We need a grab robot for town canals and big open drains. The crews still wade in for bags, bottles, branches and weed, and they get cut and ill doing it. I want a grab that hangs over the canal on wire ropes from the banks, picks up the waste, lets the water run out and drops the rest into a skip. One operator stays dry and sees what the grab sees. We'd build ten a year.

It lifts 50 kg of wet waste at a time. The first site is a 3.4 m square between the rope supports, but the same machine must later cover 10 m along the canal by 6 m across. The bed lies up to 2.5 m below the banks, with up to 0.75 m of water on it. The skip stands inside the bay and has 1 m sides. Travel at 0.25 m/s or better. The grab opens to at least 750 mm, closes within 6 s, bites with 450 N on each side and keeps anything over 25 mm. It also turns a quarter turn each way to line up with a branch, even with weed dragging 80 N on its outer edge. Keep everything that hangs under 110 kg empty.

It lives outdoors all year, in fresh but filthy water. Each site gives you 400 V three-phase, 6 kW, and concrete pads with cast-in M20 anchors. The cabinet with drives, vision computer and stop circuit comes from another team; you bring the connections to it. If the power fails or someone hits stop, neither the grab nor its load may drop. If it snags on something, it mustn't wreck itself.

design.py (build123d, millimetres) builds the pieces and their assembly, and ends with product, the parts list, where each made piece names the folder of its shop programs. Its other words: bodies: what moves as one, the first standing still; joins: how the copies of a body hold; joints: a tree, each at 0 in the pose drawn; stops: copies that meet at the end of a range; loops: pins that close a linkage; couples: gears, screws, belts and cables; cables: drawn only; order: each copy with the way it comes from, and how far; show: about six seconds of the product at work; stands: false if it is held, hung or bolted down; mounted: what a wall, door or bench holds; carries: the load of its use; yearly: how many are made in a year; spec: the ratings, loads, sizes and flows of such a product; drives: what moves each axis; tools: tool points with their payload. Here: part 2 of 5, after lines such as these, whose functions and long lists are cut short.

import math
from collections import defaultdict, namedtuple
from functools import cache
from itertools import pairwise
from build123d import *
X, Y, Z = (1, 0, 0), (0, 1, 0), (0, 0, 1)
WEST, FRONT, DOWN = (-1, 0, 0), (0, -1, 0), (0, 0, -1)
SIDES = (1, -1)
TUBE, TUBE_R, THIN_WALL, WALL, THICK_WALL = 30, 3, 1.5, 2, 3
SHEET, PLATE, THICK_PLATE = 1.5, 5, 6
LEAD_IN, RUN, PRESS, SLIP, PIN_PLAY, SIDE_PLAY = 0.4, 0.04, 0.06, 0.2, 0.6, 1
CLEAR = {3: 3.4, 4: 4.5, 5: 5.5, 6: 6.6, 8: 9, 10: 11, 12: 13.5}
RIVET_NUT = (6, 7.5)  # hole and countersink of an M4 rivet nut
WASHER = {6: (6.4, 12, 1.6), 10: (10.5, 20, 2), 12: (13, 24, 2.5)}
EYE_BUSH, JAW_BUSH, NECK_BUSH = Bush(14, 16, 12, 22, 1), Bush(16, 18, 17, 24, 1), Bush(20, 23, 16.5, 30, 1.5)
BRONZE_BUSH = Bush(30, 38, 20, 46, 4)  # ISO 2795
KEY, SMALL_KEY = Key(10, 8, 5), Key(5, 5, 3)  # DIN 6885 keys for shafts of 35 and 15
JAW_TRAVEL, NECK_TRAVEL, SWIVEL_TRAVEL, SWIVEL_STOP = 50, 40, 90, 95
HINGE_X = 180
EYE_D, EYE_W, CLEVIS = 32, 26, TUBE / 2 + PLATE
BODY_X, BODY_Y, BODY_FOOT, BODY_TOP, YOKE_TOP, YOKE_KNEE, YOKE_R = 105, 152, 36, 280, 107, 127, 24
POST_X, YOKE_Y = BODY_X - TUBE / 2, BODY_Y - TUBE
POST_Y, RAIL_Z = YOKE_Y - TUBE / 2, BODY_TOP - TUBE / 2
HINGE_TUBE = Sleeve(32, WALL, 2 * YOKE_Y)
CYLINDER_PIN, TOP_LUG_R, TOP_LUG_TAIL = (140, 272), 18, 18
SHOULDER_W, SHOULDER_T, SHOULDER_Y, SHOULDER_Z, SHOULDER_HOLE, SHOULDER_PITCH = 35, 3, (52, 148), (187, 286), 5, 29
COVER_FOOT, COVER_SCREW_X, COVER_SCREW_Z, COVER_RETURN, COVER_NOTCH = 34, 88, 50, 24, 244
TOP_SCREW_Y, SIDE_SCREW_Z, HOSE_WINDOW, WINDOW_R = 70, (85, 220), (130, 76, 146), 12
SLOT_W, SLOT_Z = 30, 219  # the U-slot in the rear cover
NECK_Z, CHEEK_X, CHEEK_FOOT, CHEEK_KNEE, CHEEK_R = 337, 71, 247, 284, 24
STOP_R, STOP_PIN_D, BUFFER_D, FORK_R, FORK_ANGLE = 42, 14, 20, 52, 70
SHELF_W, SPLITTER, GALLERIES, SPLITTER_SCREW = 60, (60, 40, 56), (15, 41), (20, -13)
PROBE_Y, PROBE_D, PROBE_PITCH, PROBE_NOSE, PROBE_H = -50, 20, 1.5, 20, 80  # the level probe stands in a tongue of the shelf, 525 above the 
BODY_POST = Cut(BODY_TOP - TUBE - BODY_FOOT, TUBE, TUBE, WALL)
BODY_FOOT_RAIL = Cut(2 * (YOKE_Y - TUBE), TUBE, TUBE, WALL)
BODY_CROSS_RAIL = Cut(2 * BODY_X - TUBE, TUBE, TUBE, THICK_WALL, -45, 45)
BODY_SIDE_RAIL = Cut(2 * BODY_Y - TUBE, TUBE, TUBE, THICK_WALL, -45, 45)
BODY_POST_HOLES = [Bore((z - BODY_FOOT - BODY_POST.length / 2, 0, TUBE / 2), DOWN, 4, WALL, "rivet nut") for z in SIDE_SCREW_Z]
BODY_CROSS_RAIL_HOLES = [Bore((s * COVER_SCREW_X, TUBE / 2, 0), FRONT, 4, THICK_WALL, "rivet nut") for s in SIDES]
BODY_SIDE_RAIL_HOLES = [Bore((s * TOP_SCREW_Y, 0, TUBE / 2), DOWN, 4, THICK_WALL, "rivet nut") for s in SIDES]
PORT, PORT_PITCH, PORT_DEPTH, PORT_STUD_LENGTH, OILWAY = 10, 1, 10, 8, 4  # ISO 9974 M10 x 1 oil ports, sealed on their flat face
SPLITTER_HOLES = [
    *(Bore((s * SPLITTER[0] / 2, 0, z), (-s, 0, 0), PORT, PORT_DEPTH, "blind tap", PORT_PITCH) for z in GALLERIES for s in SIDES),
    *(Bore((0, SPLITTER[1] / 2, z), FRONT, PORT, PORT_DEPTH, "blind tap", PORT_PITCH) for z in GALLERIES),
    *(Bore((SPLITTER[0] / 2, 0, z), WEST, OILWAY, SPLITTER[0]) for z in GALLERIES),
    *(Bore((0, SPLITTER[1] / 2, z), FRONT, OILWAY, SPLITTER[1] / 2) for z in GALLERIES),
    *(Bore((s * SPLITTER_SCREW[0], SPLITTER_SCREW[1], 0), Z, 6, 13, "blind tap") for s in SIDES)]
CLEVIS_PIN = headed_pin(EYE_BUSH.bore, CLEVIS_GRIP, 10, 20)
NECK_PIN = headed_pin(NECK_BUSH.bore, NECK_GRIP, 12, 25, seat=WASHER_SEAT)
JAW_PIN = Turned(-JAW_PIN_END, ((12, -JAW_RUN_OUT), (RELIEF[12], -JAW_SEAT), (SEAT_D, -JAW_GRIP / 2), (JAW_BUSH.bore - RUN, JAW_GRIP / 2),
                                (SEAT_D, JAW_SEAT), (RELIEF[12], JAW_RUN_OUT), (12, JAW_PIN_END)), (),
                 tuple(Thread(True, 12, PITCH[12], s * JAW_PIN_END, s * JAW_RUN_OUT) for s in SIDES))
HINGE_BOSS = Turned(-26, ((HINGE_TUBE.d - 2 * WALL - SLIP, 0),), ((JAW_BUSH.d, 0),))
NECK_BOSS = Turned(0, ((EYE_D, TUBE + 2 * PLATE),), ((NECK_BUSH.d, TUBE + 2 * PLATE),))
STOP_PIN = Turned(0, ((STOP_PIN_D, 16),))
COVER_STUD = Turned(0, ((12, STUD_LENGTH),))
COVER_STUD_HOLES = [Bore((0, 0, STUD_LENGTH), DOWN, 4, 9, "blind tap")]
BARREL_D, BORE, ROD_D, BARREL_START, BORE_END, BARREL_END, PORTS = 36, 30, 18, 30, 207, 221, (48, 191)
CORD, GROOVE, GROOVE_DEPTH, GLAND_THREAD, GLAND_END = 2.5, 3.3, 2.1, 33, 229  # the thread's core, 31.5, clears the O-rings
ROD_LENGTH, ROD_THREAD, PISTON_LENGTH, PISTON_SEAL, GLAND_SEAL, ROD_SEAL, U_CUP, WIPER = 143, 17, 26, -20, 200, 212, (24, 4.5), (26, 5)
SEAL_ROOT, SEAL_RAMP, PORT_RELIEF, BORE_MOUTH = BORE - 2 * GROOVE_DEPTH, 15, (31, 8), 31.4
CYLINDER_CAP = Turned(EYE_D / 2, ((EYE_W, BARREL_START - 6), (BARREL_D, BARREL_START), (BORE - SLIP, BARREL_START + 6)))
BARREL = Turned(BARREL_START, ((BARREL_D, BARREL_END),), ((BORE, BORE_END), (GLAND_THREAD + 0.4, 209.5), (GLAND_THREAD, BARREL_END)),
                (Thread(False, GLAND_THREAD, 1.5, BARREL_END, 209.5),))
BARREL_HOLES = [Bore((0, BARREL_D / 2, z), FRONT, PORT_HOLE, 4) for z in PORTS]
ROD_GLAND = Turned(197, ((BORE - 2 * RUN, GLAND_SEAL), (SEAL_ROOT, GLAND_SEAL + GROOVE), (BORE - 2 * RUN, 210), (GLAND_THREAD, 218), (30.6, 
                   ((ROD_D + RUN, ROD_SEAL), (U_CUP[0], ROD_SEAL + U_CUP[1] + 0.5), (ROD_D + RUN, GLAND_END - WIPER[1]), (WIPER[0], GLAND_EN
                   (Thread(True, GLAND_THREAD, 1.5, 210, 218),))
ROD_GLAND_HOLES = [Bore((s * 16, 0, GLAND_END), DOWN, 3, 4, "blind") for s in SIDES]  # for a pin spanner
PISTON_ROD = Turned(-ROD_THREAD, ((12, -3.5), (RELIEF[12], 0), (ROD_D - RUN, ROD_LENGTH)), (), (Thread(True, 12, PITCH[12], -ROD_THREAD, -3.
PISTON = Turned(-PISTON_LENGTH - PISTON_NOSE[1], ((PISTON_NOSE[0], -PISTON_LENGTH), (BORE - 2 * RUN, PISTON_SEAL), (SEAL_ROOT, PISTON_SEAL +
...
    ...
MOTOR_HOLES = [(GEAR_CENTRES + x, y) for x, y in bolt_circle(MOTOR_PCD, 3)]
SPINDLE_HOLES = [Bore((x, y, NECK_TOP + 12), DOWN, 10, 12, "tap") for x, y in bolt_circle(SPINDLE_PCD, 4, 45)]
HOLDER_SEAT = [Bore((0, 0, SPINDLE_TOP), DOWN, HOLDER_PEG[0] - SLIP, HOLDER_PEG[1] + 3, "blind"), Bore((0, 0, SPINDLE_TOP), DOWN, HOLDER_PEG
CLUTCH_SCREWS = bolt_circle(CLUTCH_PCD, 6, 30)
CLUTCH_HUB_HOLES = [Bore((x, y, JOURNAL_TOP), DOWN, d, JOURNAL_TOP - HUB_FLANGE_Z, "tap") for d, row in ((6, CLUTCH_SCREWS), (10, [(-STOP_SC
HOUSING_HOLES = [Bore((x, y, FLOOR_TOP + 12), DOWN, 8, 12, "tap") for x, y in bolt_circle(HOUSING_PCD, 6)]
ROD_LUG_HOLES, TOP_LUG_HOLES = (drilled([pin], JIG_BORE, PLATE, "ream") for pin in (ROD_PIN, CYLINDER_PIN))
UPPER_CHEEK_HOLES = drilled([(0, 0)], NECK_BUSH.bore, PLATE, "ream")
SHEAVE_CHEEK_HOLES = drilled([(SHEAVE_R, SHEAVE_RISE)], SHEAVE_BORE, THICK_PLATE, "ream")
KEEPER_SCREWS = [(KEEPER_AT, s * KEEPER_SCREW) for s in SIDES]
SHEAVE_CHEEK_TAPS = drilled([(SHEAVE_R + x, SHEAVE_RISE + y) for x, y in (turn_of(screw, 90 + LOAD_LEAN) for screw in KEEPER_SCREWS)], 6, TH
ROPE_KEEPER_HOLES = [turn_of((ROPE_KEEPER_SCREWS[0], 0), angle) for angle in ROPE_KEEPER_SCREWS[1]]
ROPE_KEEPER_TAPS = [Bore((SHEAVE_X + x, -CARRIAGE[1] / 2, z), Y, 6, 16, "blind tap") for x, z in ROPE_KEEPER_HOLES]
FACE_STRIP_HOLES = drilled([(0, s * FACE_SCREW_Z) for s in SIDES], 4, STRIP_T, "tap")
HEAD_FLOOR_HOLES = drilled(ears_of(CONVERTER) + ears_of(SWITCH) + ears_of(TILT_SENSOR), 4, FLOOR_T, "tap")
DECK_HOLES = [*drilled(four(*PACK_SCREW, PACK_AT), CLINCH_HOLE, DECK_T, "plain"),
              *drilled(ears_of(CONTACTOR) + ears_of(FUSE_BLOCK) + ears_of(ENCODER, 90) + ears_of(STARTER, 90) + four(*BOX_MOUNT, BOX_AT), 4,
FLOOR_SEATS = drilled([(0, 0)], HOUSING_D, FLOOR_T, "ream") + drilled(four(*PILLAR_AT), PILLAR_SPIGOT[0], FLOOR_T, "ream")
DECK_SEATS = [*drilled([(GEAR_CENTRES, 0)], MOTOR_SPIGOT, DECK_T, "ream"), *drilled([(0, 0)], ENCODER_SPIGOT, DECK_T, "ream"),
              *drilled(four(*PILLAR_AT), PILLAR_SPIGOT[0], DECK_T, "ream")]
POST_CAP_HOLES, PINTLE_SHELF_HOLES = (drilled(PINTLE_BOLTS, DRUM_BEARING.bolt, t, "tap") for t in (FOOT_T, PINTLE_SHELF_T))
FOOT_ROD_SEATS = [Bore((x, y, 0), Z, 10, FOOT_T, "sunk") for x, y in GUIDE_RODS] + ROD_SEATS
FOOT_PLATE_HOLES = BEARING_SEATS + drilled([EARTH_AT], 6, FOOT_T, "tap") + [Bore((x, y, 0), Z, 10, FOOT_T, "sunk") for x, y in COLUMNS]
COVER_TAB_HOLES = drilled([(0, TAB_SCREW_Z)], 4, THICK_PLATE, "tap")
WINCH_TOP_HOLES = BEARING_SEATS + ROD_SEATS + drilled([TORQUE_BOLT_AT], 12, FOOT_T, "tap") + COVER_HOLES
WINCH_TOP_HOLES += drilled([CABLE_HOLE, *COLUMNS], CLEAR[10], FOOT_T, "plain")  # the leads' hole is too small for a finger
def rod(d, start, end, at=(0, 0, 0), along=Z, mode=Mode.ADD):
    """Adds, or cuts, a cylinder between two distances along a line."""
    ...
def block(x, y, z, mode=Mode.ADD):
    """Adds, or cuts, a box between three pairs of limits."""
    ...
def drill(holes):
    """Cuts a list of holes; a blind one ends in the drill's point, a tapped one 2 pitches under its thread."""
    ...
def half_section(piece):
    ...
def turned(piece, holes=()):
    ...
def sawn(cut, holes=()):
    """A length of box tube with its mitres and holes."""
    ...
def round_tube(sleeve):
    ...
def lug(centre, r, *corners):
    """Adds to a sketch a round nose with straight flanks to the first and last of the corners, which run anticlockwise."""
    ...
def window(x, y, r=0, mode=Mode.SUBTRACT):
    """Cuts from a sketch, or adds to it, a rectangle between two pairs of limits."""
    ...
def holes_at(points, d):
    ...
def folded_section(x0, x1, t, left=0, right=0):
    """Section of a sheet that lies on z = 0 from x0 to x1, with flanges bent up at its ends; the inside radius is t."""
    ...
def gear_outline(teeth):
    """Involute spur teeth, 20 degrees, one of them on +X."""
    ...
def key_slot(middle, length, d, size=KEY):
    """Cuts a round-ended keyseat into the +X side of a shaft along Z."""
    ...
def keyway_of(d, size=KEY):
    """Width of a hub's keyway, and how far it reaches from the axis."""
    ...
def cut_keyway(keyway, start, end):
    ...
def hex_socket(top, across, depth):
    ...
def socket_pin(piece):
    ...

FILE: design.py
def make_clevis_pin():
    return socket_pin(CLEVIS_PIN)


def make_jaw_pin():
    return turned(JAW_PIN)


# ======== Cylinders

def seal_ramps(bore):
    """(diameter, z) from the barrel's mouth inward: the cone that leads the O-rings in, and the relief that takes them past the port."""
    def foot(d):
        return (d - bore) / 2 / math.tan(math.radians(SEAL_RAMP))
    d, top, bottom = PORT_RELIEF[0], PORTS[1] + PORT_RELIEF[1] / 2, PORTS[1] - PORT_RELIEF[1] / 2
    return [(BORE_MOUTH, BORE_END), (bore, BORE_END - foot(BORE_MOUTH)), (bore, top + foot(d)), (d, top), (d, bottom), (bore, bottom - foot(d))]


def make_barrel():
    ramps = [(d / 2, z) for d, z in seal_ramps(BORE)]
    with BuildPart() as part:
        revolve(half_section(BARREL), Axis.Z)
        with BuildSketch(Plane.XZ):
            Polygon((0, BORE_END), *ramps, (0, ramps[-1][1]), align=None)
        revolve(axis=Axis.Z, mode=Mode.SUBTRACT)
        drill(BARREL_HOLES)
    return part.part


def make_cylinder_cap():
    return turned(CYLINDER_CAP)


def make_port_boss():
    with BuildPart() as part:
        revolve(half_section(PORT_BOSS), Axis.Z)
        drill(PORT_BOSS_HOLES)
        rod(BARREL_D, -BARREL_D, BARREL_D, (0, 0, -BARREL_D / 2), X, Mode.SUBTRACT)  # saddle
    return part.part


def make_rod_gland():
    return turned(ROD_GLAND, ROD_GLAND_HOLES)


def make_piston_rod():
    return turned(PISTON_ROD)


def make_piston():
    return turned(PISTON, PISTON_HOLES)


# ======== Body

def make_body_post():
    return sawn(BODY_POST, BODY_POST_HOLES)


def make_body_foot_rail():
    return sawn(BODY_FOOT_RAIL)


def make_body_cross_rail():
    return sawn(BODY_CROSS_RAIL, BODY_CROSS_RAIL_HOLES)


def make_body_side_rail():
    return sawn(BODY_SIDE_RAIL, BODY_SIDE_RAIL_HOLES)


def make_hinge_yoke():
    with BuildPart() as part:
        with BuildSketch():
            lug((HINGE_X, 0), YOKE_R, (YOKE_KNEE, YOKE_TOP), (0, YOKE_TOP), (0, BODY_FOOT), (BODY_X, BODY_FOOT))
            mirror(about=Plane.YZ)
            holes_at([(s * HINGE_X, 0) for s in SIDES], HINGE_TUBE.d - 2 * WALL)
        extrude(amount=THICK_PLATE)
    return part.part


def make_hinge_tube():
    return round_tube(HINGE_TUBE)


def make_hinge_boss():
    return turned(HINGE_BOSS)


def make_cylinder_lug():
    under = BODY_TOP - TUBE
    with BuildPart() as part:
        with BuildSketch():
            lug(CYLINDER_PIN, TOP_LUG_R, (BODY_X, BODY_TOP), (BODY_X, under), (BODY_X - TUBE, under), (BODY_X - TUBE, under - TOP_LUG_TAIL), (BODY_X, under - TOP_LUG_TAIL))
        extrude(amount=PLATE)
        drill(TOP_LUG_HOLES)
    return part.part


def lower_cheek_outline():
    lug((0, 0), CHEEK_R, *((s * CHEEK_X, z - NECK_Z) for s, z in ((-1, CHEEK_KNEE), (-1, CHEEK_FOOT), (1, CHEEK_FOOT), (1, CHEEK_KNEE))))


def make_lower_cheek():
    with BuildPart() as part:
        with BuildSketch():
            lower_cheek_outline()
            holes_at([(0, 0)], EYE_D + SLIP)
        extrude(amount=PLATE)
    return part.part


def make_stop_cheek():
    """The inner lower cheek: a fork above the pin limits the neck's swing."""
    fan = [turn_of((0, 2 * FORK_R), angle) for angle in (-FORK_ANGLE, 0, FORK_ANGLE)]
    with BuildPart() as part:
        with BuildSketch():
            Circle(FORK_R)
            Polygon((0, -CHEEK_R / 2), *fan, align=None, mode=Mode.INTERSECT)
            with BuildSketch(mode=Mode.SUBTRACT):
                apex = -BUFFER_D / 2 / math.sin(math.radians(NECK_TRAVEL))
                Polygon((0, apex), *((s * (2 * FORK_R - apex) * math.tan(math.radians(NECK_TRAVEL)), 2 * FORK_R) for s in SIDES), align=None)
                Circle(STOP_R - BUFFER_D / 2 - 1, mode=Mode.SUBTRACT)
            lower_cheek_outline()
            holes_at([(0, 0)], EYE_D + SLIP)
        extrude(amount=PLATE)
    return part.part


def make_neck_boss():
    return turned(NECK_BOSS)


def make_shoulder():
    arm, leg = SHOULDER_Y[1] - SHOULDER_Y[0], SHOULDER_Z[1] - SHOULDER_Z[0]
    with BuildPart() as part:
        extrude(folded_section(-arm, 0, SHOULDER_T, right=leg), SHOULDER_W / 2, both=True)
        for k in range(3):
            rod(SHOULDER_HOLE, 0, SHOULDER_T, (-20 - k * SHOULDER_PITCH, 0, 0), mode=Mode.SUBTRACT)
            rod(SHOULDER_HOLE, 0, SHOULDER_T, (0, 0, 20 + k * SHOULDER_PITCH), WEST, Mode.SUBTRACT)
        fillet(part.edges().filter_by(Axis.X).group_by(Axis.Z)[-1], 4)
    return part.part


def make_cover_stud():
    return turned(COVER_STUD, COVER_STUD_HOLES)


COVER_X = BODY_X - 0.5
COVER_SCREWS_AT = [(s * COVER_SCREW_X, z) for s in SIDES for z in (COVER_SCREW_Z, RAIL_Z)]


def body_cover(slot):
    """A face with two returns, notched round the lower cheek; above the returns it lies flat on the frame's rail."""
    under = BODY_TOP - TUBE - 1
    with BuildPart() as part:
        extrude(Pos(0, COVER_FOOT) * folded_section(-COVER_X, COVER_X, SHEET, COVER_RETURN, COVER_RETURN), under - COVER_FOOT, dir=Y)
        with BuildSketch():
            window((4 - COVER_X, COVER_X - 4), (under, BODY_TOP + SHEET), mode=Mode.ADD)
        extrude(amount=SHEET)
        with BuildSketch():
            window((-CHEEK_X - 2, CHEEK_X + 2), (COVER_NOTCH, NECK_Z), 2, Mode.ADD)
            if slot:
                with Locations((0, COVER_NOTCH)):
                    SlotCenterToCenter(2 * (COVER_NOTCH - SLOT_Z), SLOT_W, rotation=90)
            with Locations(*COVER_SCREWS_AT):
                Circle(CLEAR[4] / 2)
        extrude(amount=SHEET, mode=Mode.SUBTRACT)
    return part.part


def make_front_cover():
    return body_cover(slot=False)


def make_rear_cover():
    return body_cover(slot=True)


def make_top_cover():
    with BuildPart() as part:
        with BuildSketch():
            RectangleRounded(2 * COVER_X, 2 * BODY_Y, 2)
            for s in SIDES:
                window((-CHEEK_X - 6, CHEEK_X + 6), (s * (YOKE_Y - PLATE - 8), s * NECK_Z), 2)
            holes_at(four(POST_X, TOP_SCREW_Y), CLEAR[4])
        extrude(amount=SHEET)
    return part.part


SIDE_SCREWS_AT = [(s * POST_Y, z) for s in SIDES for z in SIDE_SCREW_Z]


def make_side_cover():
    with BuildPart() as part:
        with BuildSketch():
            window((2 - YOKE_Y, YOKE_Y - 2), (BODY_FOOT, BODY_TOP - TUBE), 3, Mode.ADD)
            window((-CLEVIS - 6, CLEVIS + 6), (BODY_TOP - TUBE - TOP_LUG_TAIL - 4, NECK_Z), 3)
            window((-HOSE_WINDOW[0] / 2, HOSE_WINDOW[0] / 2), HOSE_WINDOW[1:], WINDOW_R)
            holes_at(SIDE_SCREWS_AT, CLEAR[4])
        extrude(amount=SHEET)
    return part.part


def make_splitter_shelf():
    with BuildPart() as part:
        with BuildSketch():
            RectangleRounded(2 * (BODY_X - 10), SHELF_W, 3)
            with Locations((0, PROBE_Y / 2)):
                SlotCenterToCenter(-PROBE_Y, 2 * PROBE_D, rotation=90)
            holes_at([(0, PROBE_Y)], PROBE_D + 0.5)
            holes_at([(s * SPLITTER_SCREW[0], SPLITTER_SCREW[1]) for s in SIDES], CLEAR[6])
        extrude(amount=PLATE)
    return part.part


def make_oil_splitter():
    with BuildPart() as part:
        Box(*SPLITTER, align=(Align.CENTER, Align.CENTER, Align.MIN))
        drill(SPLITTER_HOLES)
    return part.part


# ======== Neck and swivel

def make_neck_cross_rail():
    return sawn(NECK_CROSS_RAIL)


def make_neck_side_rail():
    return sawn(NECK_SIDE_RAIL)


def make_neck_rib():
    return sawn(NECK_RIB)


def make_neck_plate():
    with BuildPart() as part:
        with BuildSketch():
            RectangleRounded(2 * NECK_X, 2 * NECK_Y, 3)
            holes_at([(0, 0)], SPINDLE_PILOT)
            holes_at(bolt_circle(SPINDLE_PCD, 4, 45), CLEAR[10])
        extrude(amount=THICK_PLATE)
    return part.part


def upper_cheek(stop):
    with BuildPart() as part:
        with BuildSketch() as outline:
            lug((0, 0), UPPER_CHEEK_R, *((s * UPPER_CHEEK_X, NECK_FOOT + z) for s, z in ((1, 0), (1, TUBE), (-1, TUBE), (-1, 0))))
            fillet(outline.vertices().group_by(Axis.Y)[-2], UPPER_CHEEK_BLEND)
            if stop:
                holes_at([(0, STOP_R)], STOP_PIN_D + SLIP)
        extrude(amount=PLATE)
        drill(UPPER_CHEEK_HOLES)
    return part.part


def make_upper_cheek():
    return upper_cheek(stop=False)


def make_upper_inner_cheek():
    return upper_cheek(stop=True)


def make_stop_pin():
    return turned(STOP_PIN)


def make_neck_pin():
    return socket_pin(NECK_PIN)


def make_spindle():
    with BuildPart() as part:
        revolve(half_section(SPINDLE), Axis.Z)
        drill(SPINDLE_HOLES + HOLDER_SEAT)
        key_slot(*SPINDLE_KEY, BEARING[0])
    return part.part


def make_magnet_holder():
    return turned(MAGNET_HOLDER, [MAGNET_POCKET])


def make_swivel_housing():
    with BuildPart() as part:
        revolve(half_section(HOUSING), Axis.Z)
        block((-HOUSING_D, STOP_STEP_X), (-HOUSING_D, HOUSING_D), (STOP_STEP_Z, GEAR_Z), Mode.SUBTRACT)
        drill(HOUSING_HOLES)
    return part.part


def make_inner_spacer():
    return turned(INNER_SPACER)


HUB_KEYWAY = keyway_of(BEARING[0])


def make_clutch_hub():
    """The upper seal runs on its neck; sealing compound closes its bore and keyway under the lock nut."""
    with BuildPart() as part:
        revolve(half_section(CLUTCH_HUB), Axis.Z)
        cut_keyway(HUB_KEYWAY, STACK_TOP, NUT_Z)
        drill(CLUTCH_HUB_HOLES)
    return part.part


def make_pressure_plate():
    with BuildPart() as part:
        with BuildSketch():
            Circle(LINING_D / 2)
            holes_at([(0, 0)], NUT_RECESS)
            holes_at(CLUTCH_SCREWS, CLEAR[6])
        extrude(amount=PRESSURE_T)
    return part.part


def gear(blank, teeth):
    """Adds a turned blank with its teeth."""
    revolve(half_section(blank), Axis.Z)
    extrude(Pos(0, 0, blank.start) * gear_outline(teeth), blank.outside[-1][1] - blank.start, mode=Mode.INTERSECT)


def make_gear_wheel():
    with BuildPart() as part:
        gear(GEAR_WHEEL, WHEEL_TEETH)
        fillet([edge for edge in part.edges().filter_by(GeomType.CIRCLE).filter_by_position(Axis.Z, *WEB_Z) if edge.radius > LINING_D / 2], WEB_FILLET)
    return part.part


def make_pinion():
    with BuildPart() as part:
        gear(PINION, PINION_TEETH)
        cut_keyway(MOTOR_KEY, PINION.start, PINION.outside[-1][1])
        drill(PINION_HOLES)
    return part.part


# ======== Head

def make_head_cross_rail():
    return sawn(HEAD_CROSS_RAIL)


def make_head_side_rail():
    return sawn(HEAD_SIDE_RAIL, HEAD_SIDE_RAIL_HOLES)


def make_head_post():
    return sawn(HEAD_POST, HEAD_POST_HOLES)


def make_post_sleeve():
    return round_tube(POST_SLEEVE)


def make_rope_lug():
    with BuildPart() as part:
        with BuildSketch(Plane.YZ):
            window((0, LUG_LEG), (0, LUG_LEG), mode=Mode.ADD)
            window((PLATE, LUG_LEG), (PLATE, LUG_LEG))
        extrude(amount=LUG_H / 2, both=True)
        drill(ROPE_LUG_HOLES)
    return part.part


def make_head_floor():
    with BuildPart() as part:
        with BuildSketch():
            RectangleRounded(2 * HEAD_X, 2 * HEAD_Y, 2)
            holes_at(bolt_circle(HOUSING_PCD, 6), CLEAR[8])
            holes_at([(s * PILLAR_AT[0], 0) for s in SIDES], 12)  # drains
        extrude(amount=FLOOR_T)
        drill(HEAD_FLOOR_HOLES + FLOOR_SEATS)
    return part.part


def head_rib(length):
    """Its lower corners are clipped, for the welds that cross there and for water."""
    with BuildPart() as part:
        with BuildSketch() as outline:
            Rectangle(length, HEAD_TUBE, align=(Align.CENTER, Align.MIN))
            chamfer(outline.vertices().group_by(Axis.Y)[0], RIB_DRAIN)
        extrude(amount=PLATE)
    return part.part


def make_head_rib():
    return head_rib(2 * FACE_X)


def make_head_cross_rib():
    return head_rib(2 * RIB_AT)


def make_face_strip():
    with BuildPart() as part:
        with BuildSketch():
            RectangleRounded(STRIP_W, FACE_H - 2 * FACE_GAP, 2)
        extrude(amount=STRIP_T)
        drill(FACE_STRIP_HOLES)
    return part.part


FACE_SCREWS_AT = four(FACE_X - STRIP_W / 2, FACE_SCREW_Z)


def face_panel(cameras):
    with BuildPart() as part:
        with BuildSketch():
            RectangleRounded(2 * (FACE_X - FACE_GAP), FACE_H - 2 * FACE_GAP, 2)
            holes_at(FACE_SCREWS_AT, CLEAR[4])
            if cameras:
                holes_at([(s * CAMERA_X, 0) for s in SIDES], CAMERA_D + 0.5)
            window((-NOTCH_W / 2, NOTCH_W / 2), (FACE_H / 2 - NOTCH_DEPTH, FACE_H), 26)
        extrude(amount=SHEET)
    return part.part


def make_face_panel():
    return face_panel(cameras=False)


def make_camera_panel():
    return face_panel(cameras=True)

def bulkhead(hole):
    with BuildPart() as part:
        with BuildSketch() as outline:
            window((-BULKHEAD_W / 2, BULKHEAD_W / 2), (FACE_Z[1] - BULKHEAD_H, FACE_Z[1]), mode=Mode.ADD)
            fillet(outline.vertices().group_by(Axis.Y)[0], 20)
            holes_at([(0, NOTCH_Z)], hole)
        extrude(amount=SHEET)
    return part.part


def make_hose_bulkhead():
    return bulkhead(GROMMET_HOLE)


def make_inlet_bulkhead():
    return bulkhead(INLET_D + 0.5)


HOOD_SCREW_Z = (FLOOR_TOP + HEAD_TUBE / 2, FRAME_TOP - HEAD_TUBE / 2)


def make_hood():
    """Top and sides of the head, upside down; the lower corners are cut back round the rope lugs."""
    height = HEAD_TOP - HEAD_FOOT
    with BuildPart() as part:
        extrude(folded_section(-HEAD_W / 2, HEAD_W / 2, SHEET, height, height), HEAD_Y, both=True)
        with BuildSketch(Plane.YZ):
            for s in SIDES:
                window((s * (HEAD_Y - HEAD_TUBE - 3), s * HEAD_W), (HEAD_TOP - LUG_Z - LUG_H / 2 - 3, HEAD_W), 2, Mode.ADD)
            with Locations(*((s * HOOD_SCREW_Y, HEAD_TOP - z) for s in SIDES for z in HOOD_SCREW_Z)):
                Circle(CLEAR[4] / 2)
        extrude(amount=HEAD_W, both=True, mode=Mode.SUBTRACT)
    return part.part


def make_deck_pillar():
    return turned(DECK_PILLAR, DECK_PILLAR_HOLES)


def make_deck():
    with BuildPart() as part:
        with BuildSketch():
            RectangleRounded(*DECK, 8)
            holes_at(MOTOR_HOLES, CLEAR[6])
        extrude(amount=DECK_T)
        drill(DECK_HOLES + DECK_SEATS)
    return part.part


def make_control_board():
    with BuildPart() as part:
        with BuildSketch():
            Rectangle(*BOARD)
            holes_at(four(*BOARD_SCREW), 3.2)
        extrude(amount=BOARD_T)
    return part.part


# ======== Winch stations

def make_foot_plate():
    with BuildPart() as part:
        with BuildSketch() as outline:
            Polygon(*FOOT_OUTLINE, align=None)
            fillet(outline.vertices(), 15)
            holes_at(ANCHORS, ANCHOR_HOLE)
            holes_at([(0, POST_AT)], VENT)
        extrude(amount=FOOT_T)
        drill(FOOT_PLATE_HOLES + FOOT_ROD_SEATS)
    return part.part


def make_station_post():
    return sawn(STATION_POST, STATION_POST_HOLES)


def gusset(w, h):
    with BuildPart() as part:
        with BuildSketch():
            Polygon((12, 0), (w, 0), (w, 15), (15, h), (0, h), (0, 12), align=None)
        extrude(amount=THICK_PLATE)
    return part.part


def make_gusset():
    return gusset(*GUSSET)


def make_rear_gusset():
    return gusset(*REAR_GUSSET)


def make_cover_tab():
    with BuildPart() as part:
        with BuildSketch():
            Rectangle(*TAB, align=(Align.CENTER, Align.MIN))
        extrude(amount=THICK_PLATE)
        drill(COVER_TAB_HOLES)
    return part.part


def bearing_nose(*rear):
    """Adds to a sketch a plate for a bearing of the pintle; rear: its corners at the post, on the +X side."""
    half = (*rear, *BEARING_NOSE)
    Polygon(*half, *((-x, y) for x, y in half[::-1]), align=None)
    holes_at([(0, 0)], PINTLE_HOLE)


def make_post_cap():
    side = POST / 2 + CAP_RIM
    with BuildPart() as part:
        with BuildSketch() as outline:
            bearing_nose((side, POST_AT - side), (side, POST_FRONT))
            fillet(outline.vertices().group_by(Axis.Y)[0], CAP_RIM)
            holes_at([(0, POST_AT)], VENT)
        extrude(amount=FOOT_T)
        drill(POST_CAP_HOLES)
    return part.part


def make_pintle_shelf():
    with BuildPart() as part:
        with BuildSketch():
            bearing_nose((POST / 2, POST_FRONT))
        extrude(amount=PINTLE_SHELF_T)
        drill(PINTLE_SHELF_HOLES)
    return part.part


def make_reel_plate():
    with BuildPart() as part:
        with BuildSketch():
            RectangleRounded(*REEL_PLATE, 10)
            holes_at(four(*REEL_BOLT), CLEAR[10])
        extrude(amount=THICK_PLATE)
    return part.part


def make_pintle():
    return turned(PINTLE)


def make_swivel_hub():
    return turned(SWIVEL_HUB)


def make_sheave_cheek():
    with BuildPart() as part:
        with BuildSketch():
            lug((SHEAVE_R, SHEAVE_RISE), SHEAVE_NOSE_R, (-HUB_D / 2, HUB_Z[1]), (-HUB_D / 2, HUB_Z[0] + 2), (HUB_D / 2, HUB_Z[0] + 2))
        extrude(amount=THICK_PLATE)
        drill(SHEAVE_CHEEK_HOLES + SHEAVE_CHEEK_TAPS)
    return part.part


def make_sheave_spacer():
    return turned(SHEAVE_SPACER)


def make_keeper_plate():
    with BuildPart() as part:
        with BuildSketch():
            with Locations((KEEPER_AT, 0)):
                RectangleRounded(*KEEPER, 4)
            holes_at(KEEPER_SCREWS, CLEAR[6])
        extrude(amount=PLATE)
    return part.part


GUARD_Y = HUB_D / 2 - 0.3


def make_rope_guard():
    """An arm on the sheave's pin; the rope runs through a polyurethane eye in its flange and takes it along. Its fan carries the shroud."""
    start, middle, end = (turn_of((KEEPER_R, 0), angle) for angle in (SHROUD_ARC[0], sum(SHROUD_ARC) / 2, SHROUD_ARC[1]))
    with BuildPart() as part:
        extrude(Pos(0, SHEAVE_R) * folded_section(GUARD_REACH - 15, GUARD_REACH, GUARD_T, right=GUARD_Y + 16), 16, both=True)
        with BuildSketch():
            with BuildLine():
                ThreePointArc(start, middle, end)
                Line(end, start)
            make_face()
            lug((0, 0), 20, (GUARD_REACH - 15, SHEAVE_R - 16), (GUARD_REACH - 15, SHEAVE_R + 16), start, end)
            holes_at([(0, 0)], GUARD_JOURNAL + 0.25)
        extrude(amount=GUARD_T)
        rod(GUARD_EYE[0], 0, GUARD_T, (GUARD_REACH, SHEAVE_R, GUARD_Y), WEST, Mode.SUBTRACT)
    return part.part


def make_guard_shroud():
    """A rolled strip round the guard's fan. It covers the top sheave's groove from where the rope leaves it backward, at any dip of the rope."""
    with BuildPart() as part:
        with BuildSketch(Plane.YZ):
            window((-SHROUD_W, 0), (0, SHROUD_T), mode=Mode.ADD)
        revolve(axis=Axis((0, 0, KEEPER_R + SHROUD_T), FRONT), revolution_arc=SHROUD_ARC[1] - SHROUD_ARC[0])
    return part.part


def make_rope_drum():
    """One right-hand groove from end to end takes the rope in a single layer."""
    # The rope touches the groove's floor and both flanks; a round seat can't be cut as a helix on the lathe
    root, rim = (DRUM_D - ROPE_D) / 2, DRUM_OD / 2 + 0.3
    flare = (rim - root) * math.tan(math.radians(GROOVE_ANGLE / 2))
    with BuildSketch(Plane.XZ) as groove:
        Polygon((root, -GROOVE_TIP / 2), (rim, -GROOVE_TIP / 2 - flare), (rim, GROOVE_TIP / 2 + flare), (root, GROOVE_TIP / 2), align=None)
    turn = Rot(0, 0, -90) * Solid.sweep(groove.sketch.face(), Edge.make_helix(DRUM_PITCH, DRUM_PITCH, root), is_frenet=True)
    levels = range(ROPE_START - 3 * DRUM_PITCH, DRUM_Z[1] + DRUM_PITCH, DRUM_PITCH)
    with BuildPart() as part:
        rod(DRUM_OD, *DRUM_Z)
        rod(DRUM_BORE, *DRUM_Z, mode=Mode.SUBTRACT)
        for first in range(2):
            add([Pos(0, 0, z) * turn for z in levels[first::2]], mode=Mode.SUBTRACT, clean=False)
        drill(DRUM_HOLES)
    return part.part


def make_drum_flange():
    with BuildPart() as part:
        with BuildSketch():
            Circle(DRUM_FLANGE / 2)
            holes_at([(0, 0)], DRUM_SHAFT.outside[1][0] + SLIP)
            holes_at(bolt_circle(90, 4), 36)  # hand holes to the rope's anchor
        extrude(amount=THICK_PLATE)
    return part.part


def make_drum_shaft():
    with BuildPart() as part:
        revolve(half_section(DRUM_SHAFT), Axis.Z)
        for seat in (SPROCKET_KEY, SHAFT_KEY):
            key_slot(*seat, DRUM_BEARING.bore)
    return part.part


def make_guide_rod():
    return turned(GUIDE_ROD, ROD_HOLES)


def make_steady_rod():
    return turned(STEADY_ROD, ROD_HOLES)


def make_winch_pillar():
    return turned(WINCH_PILLAR, COLUMN_HOLES)


def make_switch_pillar():
    with BuildPart() as part:
        revolve(half_section(WINCH_PILLAR), Axis.Z)
        for _, y, z in (hole.at for hole in END_SWITCH_HOLES):
            block((-PILLAR_D, PILLAR_D), (y, PILLAR_D), (z - SWITCH_FLAT[1] / 2, z + SWITCH_FLAT[1] / 2), Mode.SUBTRACT)  # seat of the switch's nut
        drill(COLUMN_HOLES + END_SWITCH_HOLES)
    return part.part


def make_carriage():
    with BuildPart() as part:
        Box(*CARRIAGE)
        drill(CARRIAGE_HOLES + ROPE_KEEPER_TAPS)
    return part.part


def make_sheave_stud():
    return socket_pin(SHEAVE_STUD)


def make_rope_keeper():
    """It covers the guide sheave's groove where the rope runs in it, too closely for a slack rope to get out."""
    (inner, outer), (start, end) = ROPE_KEEPER_R, ROPE_KEEPER_ARC
    with BuildPart() as part:
        with BuildSketch() as outline:
            with BuildLine():
                for r in ROPE_KEEPER_R:
                    CenterArc((0, 0), r, start, end - start)
                for angle in ROPE_KEEPER_ARC:
                    Line(turn_of((inner, 0), angle), turn_of((outer, 0), angle))
            make_face()
            fillet(outline.vertices(), 4)
            holes_at(ROPE_KEEPER_HOLES, CLEAR[6])
        extrude(amount=ROPE_KEEPER_T)
    return part.part


def make_winch_top():
    with BuildPart() as part:
        with BuildSketch():
            window(WINCH_X, WINCH_Y, 6, Mode.ADD)
            holes_at([DRUM_AT], 60)
            with Locations((0, ROPE_SLOT[1] / 2)):
                SlotCenterToCenter(ROPE_SLOT[1], ROPE_SLOT[0], rotation=90, mode=Mode.SUBTRACT)
        extrude(amount=FOOT_T)
        drill(WINCH_TOP_HOLES)
    return part.part


COVER_FIXINGS = [(x, y, z) for row, z in ((COVER_SCREWS, WINCH_TOP + FOOT_T / 2), (COVER_TABS, FOOT_T + TAB_SCREW_Z)) for x, y in row]


def make_winch_cover():
    """One long and one short side of the rain cover, from the corner between them; two of them close the winch."""
    long, short, height = WINCH_X[1] - WINCH_X[0], WINCH_Y[1] - WINCH_Y[0], WINCH_TOP - COVER_GAP
    with BuildPart() as part:
        extrude(folded_section(-long - COVER_T, 0, COVER_T, right=short + COVER_T), height, dir=Y)
        for x, y, z in COVER_FIXINGS:
            at = (x - WINCH_X[1] - COVER_T, z - FOOT_T - COVER_GAP, WINCH_Y[1] + COVER_T - y)
            rod(CLEAR[4], -COVER_T, COVER_T, at, X if x == WINCH_X[1] else Z, Mode.SUBTRACT)
    return part.part


# ======== Bought parts

def hexagon(across, start, end):
    with BuildSketch(Plane.XY.offset(start), mode=Mode.PRIVATE) as flats:
        RegularPolygon(across / 2, 6, major_radius=False)
    extrude(flats.sketch, end - start, dir=Z)


def ring(bore, d, start, end):
    with BuildPart() as part:
        rod(d, start, end)
        rod(bore, start, end, mode=Mode.SUBTRACT)
    return part.part


def round_head_screw(d, length, head_d, head_h, edge, socket):
    with BuildPart() as part:
        rod(head_d, 0, head_h)
        fillet(part.edges().sort_by(Axis.Z)[-1], edge)
        rod(d, -length, 0)
        hex_socket(head_h, socket, 0.55 * head_h)
    return part.part


def hex_screw(d, length, across, head_h):
    with BuildPart() as part:
        hexagon(across, 0, head_h)
        rod(d, -length, 0)
    return part.part


def sunk_screw(d, length, socket):
    head = 0.62 * d
    with BuildPart() as part:
        with Locations((0, 0, -head / 2)):
            Cone(d / 2, d / 2 + head, head)
        rod(d, -length, -head)
        hex_socket(0, socket, 0.36 * d)
    return part.part


def nut(d, across, height, insert=0):
    with BuildPart() as part:
        hexagon(across, 0, height)
        if insert:
            rod(0.9 * across, height, height + insert)
        rod(d, 0, height + insert, mode=Mode.SUBTRACT)
    return part.part


def flanged_bush(bush):
    """The flange stands on z = 0, the sleeve goes down into its seat."""
    with BuildPart() as part:
        rod(bush.flange_d, 0, bush.flange)
        rod(bush.d + PRESS, bush.flange - bush.length, 0)
        rod(bush.bore + RUN, -bush.length, bush.flange, mode=Mode.SUBTRACT)
    return part.part


def o_ring(bore):
    with BuildPart() as part:
        Torus((bore + CORD) / 2, CORD / 2)
    return part.part


def key(length, size=KEY):
    with BuildPart() as part:
        with BuildSketch():
            SlotOverall(length, size.w)
        extrude(amount=size.h)
    return part.part


def eared_box(unit, ear_w=14):
    """Adds the case of a bought unit with a screw ear at each end."""
    with BuildSketch(mode=Mode.PRIVATE) as case:
        RectangleRounded(*unit.size[:2], 4)
    extrude(case.sketch, unit.size[2], dir=Z)
    block((-unit.ears - 6, unit.ears + 6), (-ear_w / 2, ear_w / 2), (0, EAR_T))
    for s in SIDES:
        rod(CLEAR[4], 0, EAR_T, (s * unit.ears, 0, 0), mode=Mode.SUBTRACT)


def boxed(unit):
    with BuildPart() as part:
        eared_box(unit)
    return part.part


def make_cover_screw():
    return round_head_screw(4, 8, 7.6, 2.2, 1.8, 2.5)


def make_panel_screw():
    return round_head_screw(4, 12, 7.6, 2.2, 1.8, 2.5)


RIVET_NUT_THREAD = (4, 10)


def make_rivet_nut():
    """Drawn without the bulge that setting raises behind the wall."""
    (d, head), (start, end) = RIVET_NUT, RIVET_NUT_THREAD
    with BuildPart() as part:
        with BuildSketch(Plane.XZ):
            Polygon((2.4, 0), (2.4, -start), (2, -start), (2, -end), (d / 2, -end), (d / 2, (d - head) / 2), (head / 2, 0), align=None)
        revolve(axis=Axis.Z)
    return part.part


def make_clinch_nut():
    with BuildPart() as part:
        rod(11, 0, 4)
        rod(CLINCH_HOLE, -0.9, 0)
        rod(6, -0.9, 4, mode=Mode.SUBTRACT)
    return part.part


SEALING_WASHER_T = 1


def make_sealing_washer():
    return ring(4.1, 7.2, 0, SEALING_WASHER_T)


def make_button_screw():
    return round_head_screw(6, 16, 10.5, 3.3, 2.7, 4)


def make_board_screw():
    return round_head_screw(3, 8, 5.7, 1.65, 1.4, 2)


def make_lid_screw():
    return round_head_screw(4, 20, 7, 4, 0.4, 3)


def make_housing_screw():
    return round_head_screw(8, 16, 13, 8, 0.8, 6)


def make_stop_screw():
    return round_head_screw(10, 12, STOP_HEAD, 10, 1, 8)


def make_clutch_screw():
    return make_button_screw()


def make_rope_keeper_screw():
    return round_head_screw(6, 40, 10, 6, 0.6, 5)


def make_spindle_screw():
    return round_head_screw(10, 16, 16, 10, 1, 8)


def make_valve_screw():
    return round_head_screw(5, 80, 8.5, 5, 0.5, 4)


def make_nut_screw():
    return round_head_screw(5, 20, 8.5, 5, 0.5, 4)


def make_lip_bolt():
    return sunk_screw(8, 25, 5)


def make_winch_bolt():
    return hex_screw(10, 30, 16, 6.4)


def make_flange_bolt():
    return hex_screw(10, 25, 16, 6.4)


def make_earth_screw():
    return hex_screw(6, 10, 10, 4)


def make_keeper_screw():
    return hex_screw(6, 12, 10, 4)


def make_torque_bolt():
    return hex_screw(12, 45, 18, 7.5)


def make_bearing_bolt():
    return hex_screw(14, 30, 21, 8.8)


def make_column_screw():
    return sunk_screw(10, 30, 6)


SET_SCREW, HUB_SCREW = 6, 8


def grub_screw(d, length):
    with BuildPart() as part:
        rod(d, -length, 0)
        hex_socket(0, d / 2, 3)
    return part.part


def make_set_screw():
    return grub_screw(5, SET_SCREW)


def make_hub_screw():
    return grub_screw(6, HUB_SCREW)


def make_collar_screw():
    return grub_screw(8, HUB_SCREW)


def make_lip_nut():
    return nut(8, 13, 6.8, 2.4)


def make_clevis_nut():
    return nut(10, 16, 8.4, 3)


def make_pin_nut():
    return nut(12, 18, 10.8, 3.6)


def make_small_washer():
    return ring(*WASHER[6][:2], 0, WASHER[6][2])


def make_clevis_washer():
    return ring(*WASHER[10][:2], 0, WASHER[10][2])


def make_pin_washer():
    return ring(*WASHER[12][:2], 0, WASHER[12][2])


def make_eye_bush():
    return flanged_bush(EYE_BUSH)


def make_jaw_bush():
    return flanged_bush(JAW_BUSH)


def make_neck_bush():
    return flanged_bush(NECK_BUSH)


def make_bronze_bush():
    return flanged_bush(BRONZE_BUSH)


def make_neck_buffer():
    return ring(STOP_PIN_D - 0.4, BUFFER_D, 0, 9)


def make_bore_seal():
    return o_ring(25)


def make_rod_seal():
    """A U-cup; its lips face the oil, and are drawn into the rod and the groove."""
    inner, outer, h, squeeze = ROD_D / 2, U_CUP[0] / 2, U_CUP[1], 0.3
    with BuildPart() as part:
        with BuildSketch(Plane.XZ):
            Polygon((inner - squeeze, 0), (inner + 0.8, 0), ((inner + outer) / 2, h / 2), (outer - 0.8, 0), (outer + squeeze, 0), (outer, h), (inner, h), align=None)
        revolve(axis=Axis.Z)
    return part.part


def make_rod_wiper():
    return ring(ROD_D, WIPER[0] + PRESS, 0, WIPER[1] + 2)


def cone_radius(z):
    return CONE_MOUTH / 2 + (z - ADAPTOR_END) * math.tan(math.radians(CONE_ANGLE / 2))


def union_cone(start, end, mode=Mode.ADD):
    with Locations((0, 0, (start + end) / 2)):
        Cone(cone_radius(start), cone_radius(end), end - start, mode=mode)


def make_port_adaptor():
    with BuildPart() as part:
        rod(PORT, -PORT_STUD_LENGTH, 0)
        hexagon(FITTING_AF, 0, ADAPTOR_HEX)
        rod(UNION, ADAPTOR_HEX, ADAPTOR_END)
        union_cone(ADAPTOR_END - CONE_DEPTH, ADAPTOR_END, Mode.SUBTRACT)
        rod(OILWAY, -PORT_STUD_LENGTH, ADAPTOR_END, mode=Mode.SUBTRACT)
    return part.part


def nipple():
    """Adds the cone of a hose end, and the collar that its swivel nut bears on."""
    union_cone(ADAPTOR_END - CONE_DEPTH + 1, COLLAR_Z[0])
    rod(COLLAR_D, *COLLAR_Z)


def make_hose_elbow():
    knee = ELBOW_RISE - ELBOW_BEND
    with BuildPart() as part:
        nipple()
        rod(FERRULE_D, ELBOW_REACH - FERRULE_LENGTH, ELBOW_REACH, (0, 0, ELBOW_RISE), X)
        for d, start, mode in ((NIPPLE_D, COLLAR_Z[0], Mode.ADD), (OILWAY, ADAPTOR_END - CONE_DEPTH + 1, Mode.SUBTRACT)):
            with BuildLine(Plane.XZ) as way:
                Line((0, start), (0, knee))
                RadiusArc((0, knee), (ELBOW_BEND, ELBOW_RISE), ELBOW_BEND)
                Line((ELBOW_BEND, ELBOW_RISE), (ELBOW_REACH, ELBOW_RISE))
            with BuildSketch(Plane.XY.offset(start)):
                Circle(d / 2)
            sweep(path=way.wire(), mode=mode)
    return part.part


def make_hose_fitting():
    with BuildPart() as part:
        nipple()
        rod(NIPPLE_D, COLLAR_Z[1], FITTING_LENGTH)
        rod(FERRULE_D, FITTING_LENGTH - FERRULE_LENGTH, FITTING_LENGTH)
        rod(OILWAY, 0, FITTING_LENGTH, mode=Mode.SUBTRACT)
    return part.part


def make_fitting_nut():
    """Captive on its hose end, and free to turn on it."""
    with BuildPart() as part:
        hexagon(FITTING_AF, *UNION_NUT_Z)
        for d, end in ((UNION, COLLAR_Z[0]), (COLLAR_D + 0.5, COLLAR_Z[1]), (NIPPLE_D + SLIP, UNION_NUT_Z[1])):
            rod(d, UNION_NUT_Z[0], end, mode=Mode.SUBTRACT)
    return part.part


def make_elbow_nut():
    return make_fitting_nut()


def make_hose_banjo():
    with BuildPart() as part:
        rod(BANJO_D, -BANJO_W / 2, BANJO_W / 2)
        rod(NIPPLE_D, 0, ELBOW_REACH, along=X)
        rod(FERRULE_D, ELBOW_REACH - FERRULE_LENGTH, ELBOW_REACH, along=X)
        rod(PORT + 0.1, -BANJO_W / 2, BANJO_W / 2, mode=Mode.SUBTRACT)
        rod(BANJO_D - 3, -BANJO_W / 4, BANJO_W / 4, mode=Mode.SUBTRACT)  # the oil's way round the bolt
        rod(OILWAY, 0, ELBOW_REACH, along=X, mode=Mode.SUBTRACT)
    return part.part


BANJO_BOLT_LENGTH = 2 * BANJO_RISE + PORT_STUD_LENGTH


def make_banjo_bolt():
    with BuildPart() as part:
        hexagon(FITTING_AF, 0, ADAPTOR_HEX)
        rod(PORT, -BANJO_BOLT_LENGTH, 0)
        rod(OILWAY + 1, -BANJO_BOLT_LENGTH, OILWAY - BANJO_RISE, mode=Mode.SUBTRACT)
        rod(OILWAY, -PORT, PORT, (0, 0, -BANJO_RISE), X, Mode.SUBTRACT)
    return part.part


def make_banjo_seal():
    return ring(PORT + SLIP, FITTING_AF, 0, BANJO_SEAL_T)


def make_level_probe():
    """Its flush diaphragm is the nose's end face; its lead plugs in on top."""
    with BuildPart() as part:
        rod(PROBE_D, -PROBE_NOSE, 0)
        hexagon(27, 0, 10)
        rod(22, 10, PROBE_H - 20)
        rod(15, PROBE_H - 20, PROBE_H)
    return part.part


def make_probe_nut():
    return nut(PROBE_D, 30, 10)


def make_bearing_inner_ring():
    """The cone, from its back face. Its rollers and their cage are drawn as the room that they sweep."""
    bore, rib, cage, front, mouth = BEARING[0] / 2, CONE_RIB / 2, CAGE_D / 2, BEARING[2], BEARING[2] - CUP_W
    with BuildPart() as part:
        with BuildSketch(Plane.XZ):
            Polygon((bore + 1, 0), (rib, 0), (rib, 1.5), (cage, 1.5), (cage, mouth - 0.5), (RACEWAY[0] / 2 - RUN, mouth), (RACEWAY[1] / 2 - RUN, front),
                    (bore, front), (bore, 1), align=None)
        revolve(axis=Axis.Z)
    return part.part


def make_bearing_outer_ring():
    """The cup; its thick face is up."""
    r, back, mouth = BEARING[1] / 2, BEARING[2], BEARING[2] - CUP_W
    with BuildPart() as part:
        with BuildSketch(Plane.XZ):
            Polygon((RACEWAY[0] / 2, mouth), (r, mouth), (r, back - 1), (r - 1, back), (RACEWAY[1] / 2, back), align=None)
        revolve(axis=Axis.Z)
    return part.part


def make_lip_seal():
    return ring(SEAL[0], SEAL[1] + 0.2, 0, SEAL[2])


def make_clutch_lining():
    return ring(JOURNAL_D + 0.5, LINING_D, 0, LINING_T)


def make_clutch_bush():
    return ring(JOURNAL_D, WHEEL_BORE - RUN, 0, WEB_Z[1] - WEB_Z[0] - 0.5)


def make_clutch_spring():
    """Three disc springs in series, as fitted: the lowest stands on its rim, and the screw's head bears round the bore of the highest."""
    bore, d, t = DISC_SPRING
    pitch = STACK_H / DISCS
    with BuildPart() as part:
        with BuildSketch(Plane.XZ):
            for k in range(DISCS):
                low, high = (d / 2, bore / 2) if k % 2 == 0 else (bore / 2, d / 2)
                land = math.copysign(0.5, high - low)
                Polygon((low, k * pitch), (low + land, k * pitch), (high, (k + 1) * pitch - t), (high, (k + 1) * pitch), (high - land, (k + 1) * pitch), (low, k * pitch + t), align=None)
        revolve(axis=Axis.Z)
    return part.part


def make_spindle_key():
    return key(SPINDLE_KEY[1])


def make_drum_key():
    return key(SHAFT_KEY[1])


def make_sprocket_key():
    return key(SPROCKET_KEY[1])


def make_screw_key():
    return key(SCREW_KEY[1], SMALL_KEY)


def make_lock_nut():
    with BuildPart() as part:
        add(ring(30, 45, 0, 10))
        with PolarLocations(22.5, 4):
            Box(4, 5, 20, mode=Mode.SUBTRACT)
    return part.part


def make_encoder_magnet():
    with BuildPart() as part:
        rod(MAGNET[0], 0, MAGNET[1])
    return part.part


def make_swivel_encoder():
    """The magnet turns in its hollow spigot, under the sensing face."""
    with BuildPart() as part:
        eared_box(ENCODER)
        rod(ENCODER_SPIGOT - RUN, -4, 0)
        rod(HOLDER_D + 2 * ENCODER_GAP, -4, SPINDLE_TOP + HOLDER_H + ENCODER_GAP - DECK_TOP, mode=Mode.SUBTRACT)
    return part.part


MOTOR_AXIS, MOTOR_END = (26, 34), 128


def make_swivel_motor():
    with BuildPart() as part:
        rod(74, 0, 42)
        block((10, 50), (-45, 30), (4, 46))
        rod(56, 45, MOTOR_END, (MOTOR_AXIS[0], 0, MOTOR_AXIS[1]), FRONT)
        rod(MOTOR_SPIGOT - RUN, -4, 0)
        rod(MOTOR_SHAFT + 0.1, -4, 30, mode=Mode.SUBTRACT)
        for x, y in bolt_circle(MOTOR_PCD, 3):
            rod(6, 0, 14, (x, y, 0), mode=Mode.SUBTRACT)
    return part.part


def make_swivel_motor_shaft():
    low = PINION.start + 1 - DECK_TOP
    with BuildPart() as part:
        rod(MOTOR_SHAFT, low, 29.9)
        block((0, MOTOR_KEY[1] - 0.3), (-MOTOR_KEY[0] / 2, MOTOR_KEY[0] / 2), (low + 2, low + 28))
    return part.part


PACK_PORT_AT = [(PACK_BLOCK[0] / 2, 0, z) for z in (*PACK_PORTS, SENSOR_Z)]
PUMP_MOTOR_D, PUMP_MOTOR_END, SENSOR_LENGTH = 78, 150, 34


def make_power_pack():
    """Centre block with pump and relief valve, the motor behind it and the tank in front."""
    w, t, h = PACK_BLOCK
    with BuildPart() as part:
        block((-w / 2, w / 2), (-t / 2, t / 2), (0, h))
        block((-PACK_SCREW[0] - 7, PACK_SCREW[0] + 7), (-t / 2, t / 2), (0, PACK_FOOT))
        rod(PUMP_MOTOR_D, 0, PUMP_MOTOR_END, (0, 0, PACK_AXIS), Y)
        rod(80, 0, 105, (0, 0, PACK_AXIS), FRONT)
        rod(18, PACK_AXIS, h + 4, (0, -90, 0))  # filler and breather
        for x, y in four(*PACK_SCREW):
            rod(CLEAR[6], 0, PACK_FOOT, (x, y, 0), mode=Mode.SUBTRACT)
        for at in PACK_PORT_AT:
            rod(PORT, 0, PORT_DEPTH, at, WEST, Mode.SUBTRACT)
        for s in SIDES:
            rod(5, h - 9, h, (s * VALVE_SCREW, 0, 0), mode=Mode.SUBTRACT)
    return part.part

def make_jaw_valve():
    w, t, h = VALVE_SIZE
    with BuildPart() as part:
        block((-w / 2, w / 2), (-t / 2, t / 2), (0, h))
        rod(34, -t / 2 - COIL_REACH, t / 2 + COIL_REACH, (0, 0, h / 2), Y)
        for s in SIDES:
            rod(CLEAR[5], 0, h, (s * VALVE_SCREW, 0, 0), mode=Mode.SUBTRACT)
    return part.part


def make_port_relief():
    """Sandwich plate between the valve's checks and the rams, with a relief cartridge in each line."""
    w, t, _ = VALVE_SIZE
    with BuildPart() as part:
        block((-w / 2, w / 2), (-t / 2, t / 2), (0, RELIEF_H))
        rod(17, -t / 2 - 25, t / 2 + 25, (0, 0, RELIEF_H / 2), Y)
        for s in SIDES:
            rod(CLEAR[5], 0, RELIEF_H, (s * VALVE_SCREW, 0, 0), mode=Mode.SUBTRACT)
    return part.part


def make_pressure_sensor():
    with BuildPart() as part:
        rod(PORT, -PORT_STUD_LENGTH, 0)
        hexagon(17, 0, 8)
        rod(16, 8, SENSOR_LENGTH)
    return part.part


def make_converter():
    return boxed(CONVERTER)


def make_network_switch():
    return boxed(SWITCH)


def make_pump_contactor():
    return boxed(CONTACTOR)


def make_pump_starter():
    return boxed(STARTER)


def make_tilt_sensor():
    return boxed(TILT_SENSOR)


def make_fuse_block():
    return boxed(FUSE_BLOCK)


def make_connector_box():
    return boxed(CONNECTOR_BOX)


def make_rubber_mount():
    with BuildPart() as part:
        rod(15, 0, MOUNT_H)
        rod(4, -MOUNT_H, 0)
        rod(4, MOUNT_H - 6, MOUNT_H, mode=Mode.SUBTRACT)
    return part.part


def box_shell(height, floor):
    """Adds the walls of the electronics box with a column in each corner; floor: where its closed side lies."""
    with BuildSketch(mode=Mode.PRIVATE) as outside:
        RectangleRounded(*BOX[:2], 7)
    with BuildSketch(Plane.XY.offset(BOX_WALL if floor == 0 else 0), mode=Mode.PRIVATE) as room:
        RectangleRounded(BOX[0] - 2 * BOX_WALL, BOX[1] - 2 * BOX_WALL, 4)
        holes_at(four(*LID_SCREW), 10)
    extrude(outside.sketch, height, dir=Z)
    extrude(room.sketch, height - BOX_WALL, dir=Z, mode=Mode.SUBTRACT)


def make_electronics_box():
    with BuildPart() as part:
        box_shell(BOX[2], 0)
        for x, y in four(*BOARD_SCREW):
            rod(7, 0, BOARD_Z, (x, y, 0))
            rod(3, BOARD_Z - 7, BOARD_Z, (x, y, 0), mode=Mode.SUBTRACT)
        for x, y in four(*LID_SCREW):
            rod(4, BOX[2] - 11, BOX[2], (x, y, 0), mode=Mode.SUBTRACT)
        for x, y in four(*BOX_MOUNT):
            rod(CLEAR[4], 0, BOX_WALL, (x, y, 0), mode=Mode.SUBTRACT)
    return part.part


def make_electronics_lid():
    with BuildPart() as part:
        box_shell(LID_H, LID_H)
        for points, d in ((four(*LID_SCREW), CLEAR[4]), (SOCKETS, 12)):
            for x, y in points:
                rod(d, 0, LID_H, (x, y, 0), mode=Mode.SUBTRACT)
    return part.part


def make_cable_gland():
    with BuildPart() as part:
        rod(12, -8, 5.5)
        hexagon(15, 0, 3.5)
        rod(16.7, 5.5, 22)
        chamfer(part.edges().sort_by(Axis.Z)[-1], 2.3)
        rod(6, -8, 22, mode=Mode.SUBTRACT)
    return part.part


INLET_BACK, COUPLING, PLUG_END = 18, (23, 8, 20), 70  # the coupling thread: diameter, start and end


def make_inlet_socket():
    with BuildPart() as part:
        rod(INLET_D, -INLET_BACK, 0)
        hexagon(30, 0, 4)
        rod(COUPLING[0], 4, COUPLING[2])
        rod(18, COUPLING[1], COUPLING[2], mode=Mode.SUBTRACT)
    return part.part


def make_umbilical_plug():
    with BuildPart() as part:
        rod(28, COUPLING[1], 30)
        rod(24, 30, PLUG_END)
        chamfer(part.edges().sort_by(Axis.Z)[-1], 4)
        rod(COUPLING[0], COUPLING[1], COUPLING[2], mode=Mode.SUBTRACT)
    return part.part


def make_inlet_nut():
    return nut(INLET_D, 30, 5)


def grommet(hole, way=WRAP_D + 1, t=SHEET):
    """Pushed into a sheet that lies on z = 0, until its tapered lip springs out underneath."""
    r, bore = hole / 2, way / 2
    with BuildPart() as part:
        with BuildSketch(Plane.XZ):
            Polygon((bore, -4), (r - 1, -4), (r + 1.2, 0), (r, 0), (r, t), (r + 5, t), (r + 3, t + 3), (bore, t + 3), align=None)
        revolve(axis=Axis.Z)
    return part.part


def make_hose_grommet():
    return grommet(GROMMET_HOLE)


def make_slot_grommet():
    return grommet(SLOT_W)


def make_guard_eye():
    return grommet(*GUARD_EYE, GUARD_T)


def make_window_trim():
    """Rubber U-section round the edge of a side cover's window."""
    with BuildPart() as part:
        for out, start, end, mode in ((4, SHEET, 2 * SHEET, Mode.ADD), (0, 0, SHEET, Mode.ADD), (1, -SHEET, 0, Mode.ADD), (-2, -SHEET, 2 * SHEET, Mode.SUBTRACT)):
            with BuildSketch(Plane.XY.offset(start)):
                window((-HOSE_WINDOW[0] / 2 - out, HOSE_WINDOW[0] / 2 + out), (HOSE_WINDOW[1] - out, HOSE_WINDOW[2] + out), WINDOW_R + out, Mode.ADD)
            extrude(amount=end - start, mode=mode)
    return part.part


CLIP_BORE, CLIP_RISE = 16, 9.5


def make_cable_clip():
    """A lined P-clip: its screw on the origin, the cables along Y."""
    with BuildPart() as part:
        rod(2 * CLIP_RISE, -6, 6, (-POST_CLIP_X, 0, CLIP_RISE), Y)
        block((-POST_CLIP_X, 6), (-6, 6), (0, EAR_T))
        rod(CLIP_BORE, -6, 6, (-POST_CLIP_X, 0, CLIP_RISE), Y, Mode.SUBTRACT)
        rod(CLEAR[4], 0, EAR_T, mode=Mode.SUBTRACT)
    return part.part


LUG_T, LUG_REACH = 1, 22


def make_earth_lug():
    with BuildPart() as part:
        rod(12, 0, LUG_T)
        block((0, LUG_REACH), (-3, 3), (0, LUG_T))
        rod(6, 9, LUG_REACH, (0, 0, 3.5), X)
        rod(6.4, 0, LUG_T, mode=Mode.SUBTRACT)
    return part.part


CAMERA_DEPTH = 26


def make_camera():
    with BuildPart() as part:
        block((-36, 36), (-36, 36), (0, 4))
        rod(48, 4, 16)
        rod(36, 13, 16, mode=Mode.SUBTRACT)
        rod(CAMERA_D, -CAMERA_DEPTH, 0)
    return part.part


def make_camera_nut():
    return nut(CAMERA_D, 48, 6)


BALL_WAY = (math.sin(math.radians(BALL_LEAN)), 0, math.cos(math.radians(BALL_LEAN)))
EYE_STUD = 60


def make_swivel_eye():
    """The fixed part of a load ring: a stud with a ball socket whose mouth leans toward the rope."""
    with BuildPart() as part:
        rod(12, -EYE_STUD, BALL_RISE)
        hexagon(24, 0, 5)
        with Locations((0, 0, BALL_RISE)):
            Sphere(14)
            Sphere(BALL_D / 2 + 0.03, mode=Mode.SUBTRACT)
        with Locations(Plane((0, 0, BALL_RISE), z_dir=BALL_WAY)):
            Cone(0, 21, 15, align=(Align.CENTER, Align.CENTER, Align.MIN), mode=Mode.SUBTRACT)
    return part.part


def make_swivel_link():
    """The moving part of the load ring: ball, stem and ring, along the rope."""
    with BuildPart() as part:
        with Locations((LOAD_RING_AT, 0, 0)):
            Torus(LOAD_RING_R, LINK_WIRE / 2)
        rod(LINK_WIRE - 1, 0, LOAD_RING_AT - LOAD_RING_R, along=X)
        Sphere(BALL_D / 2)
    return part.part
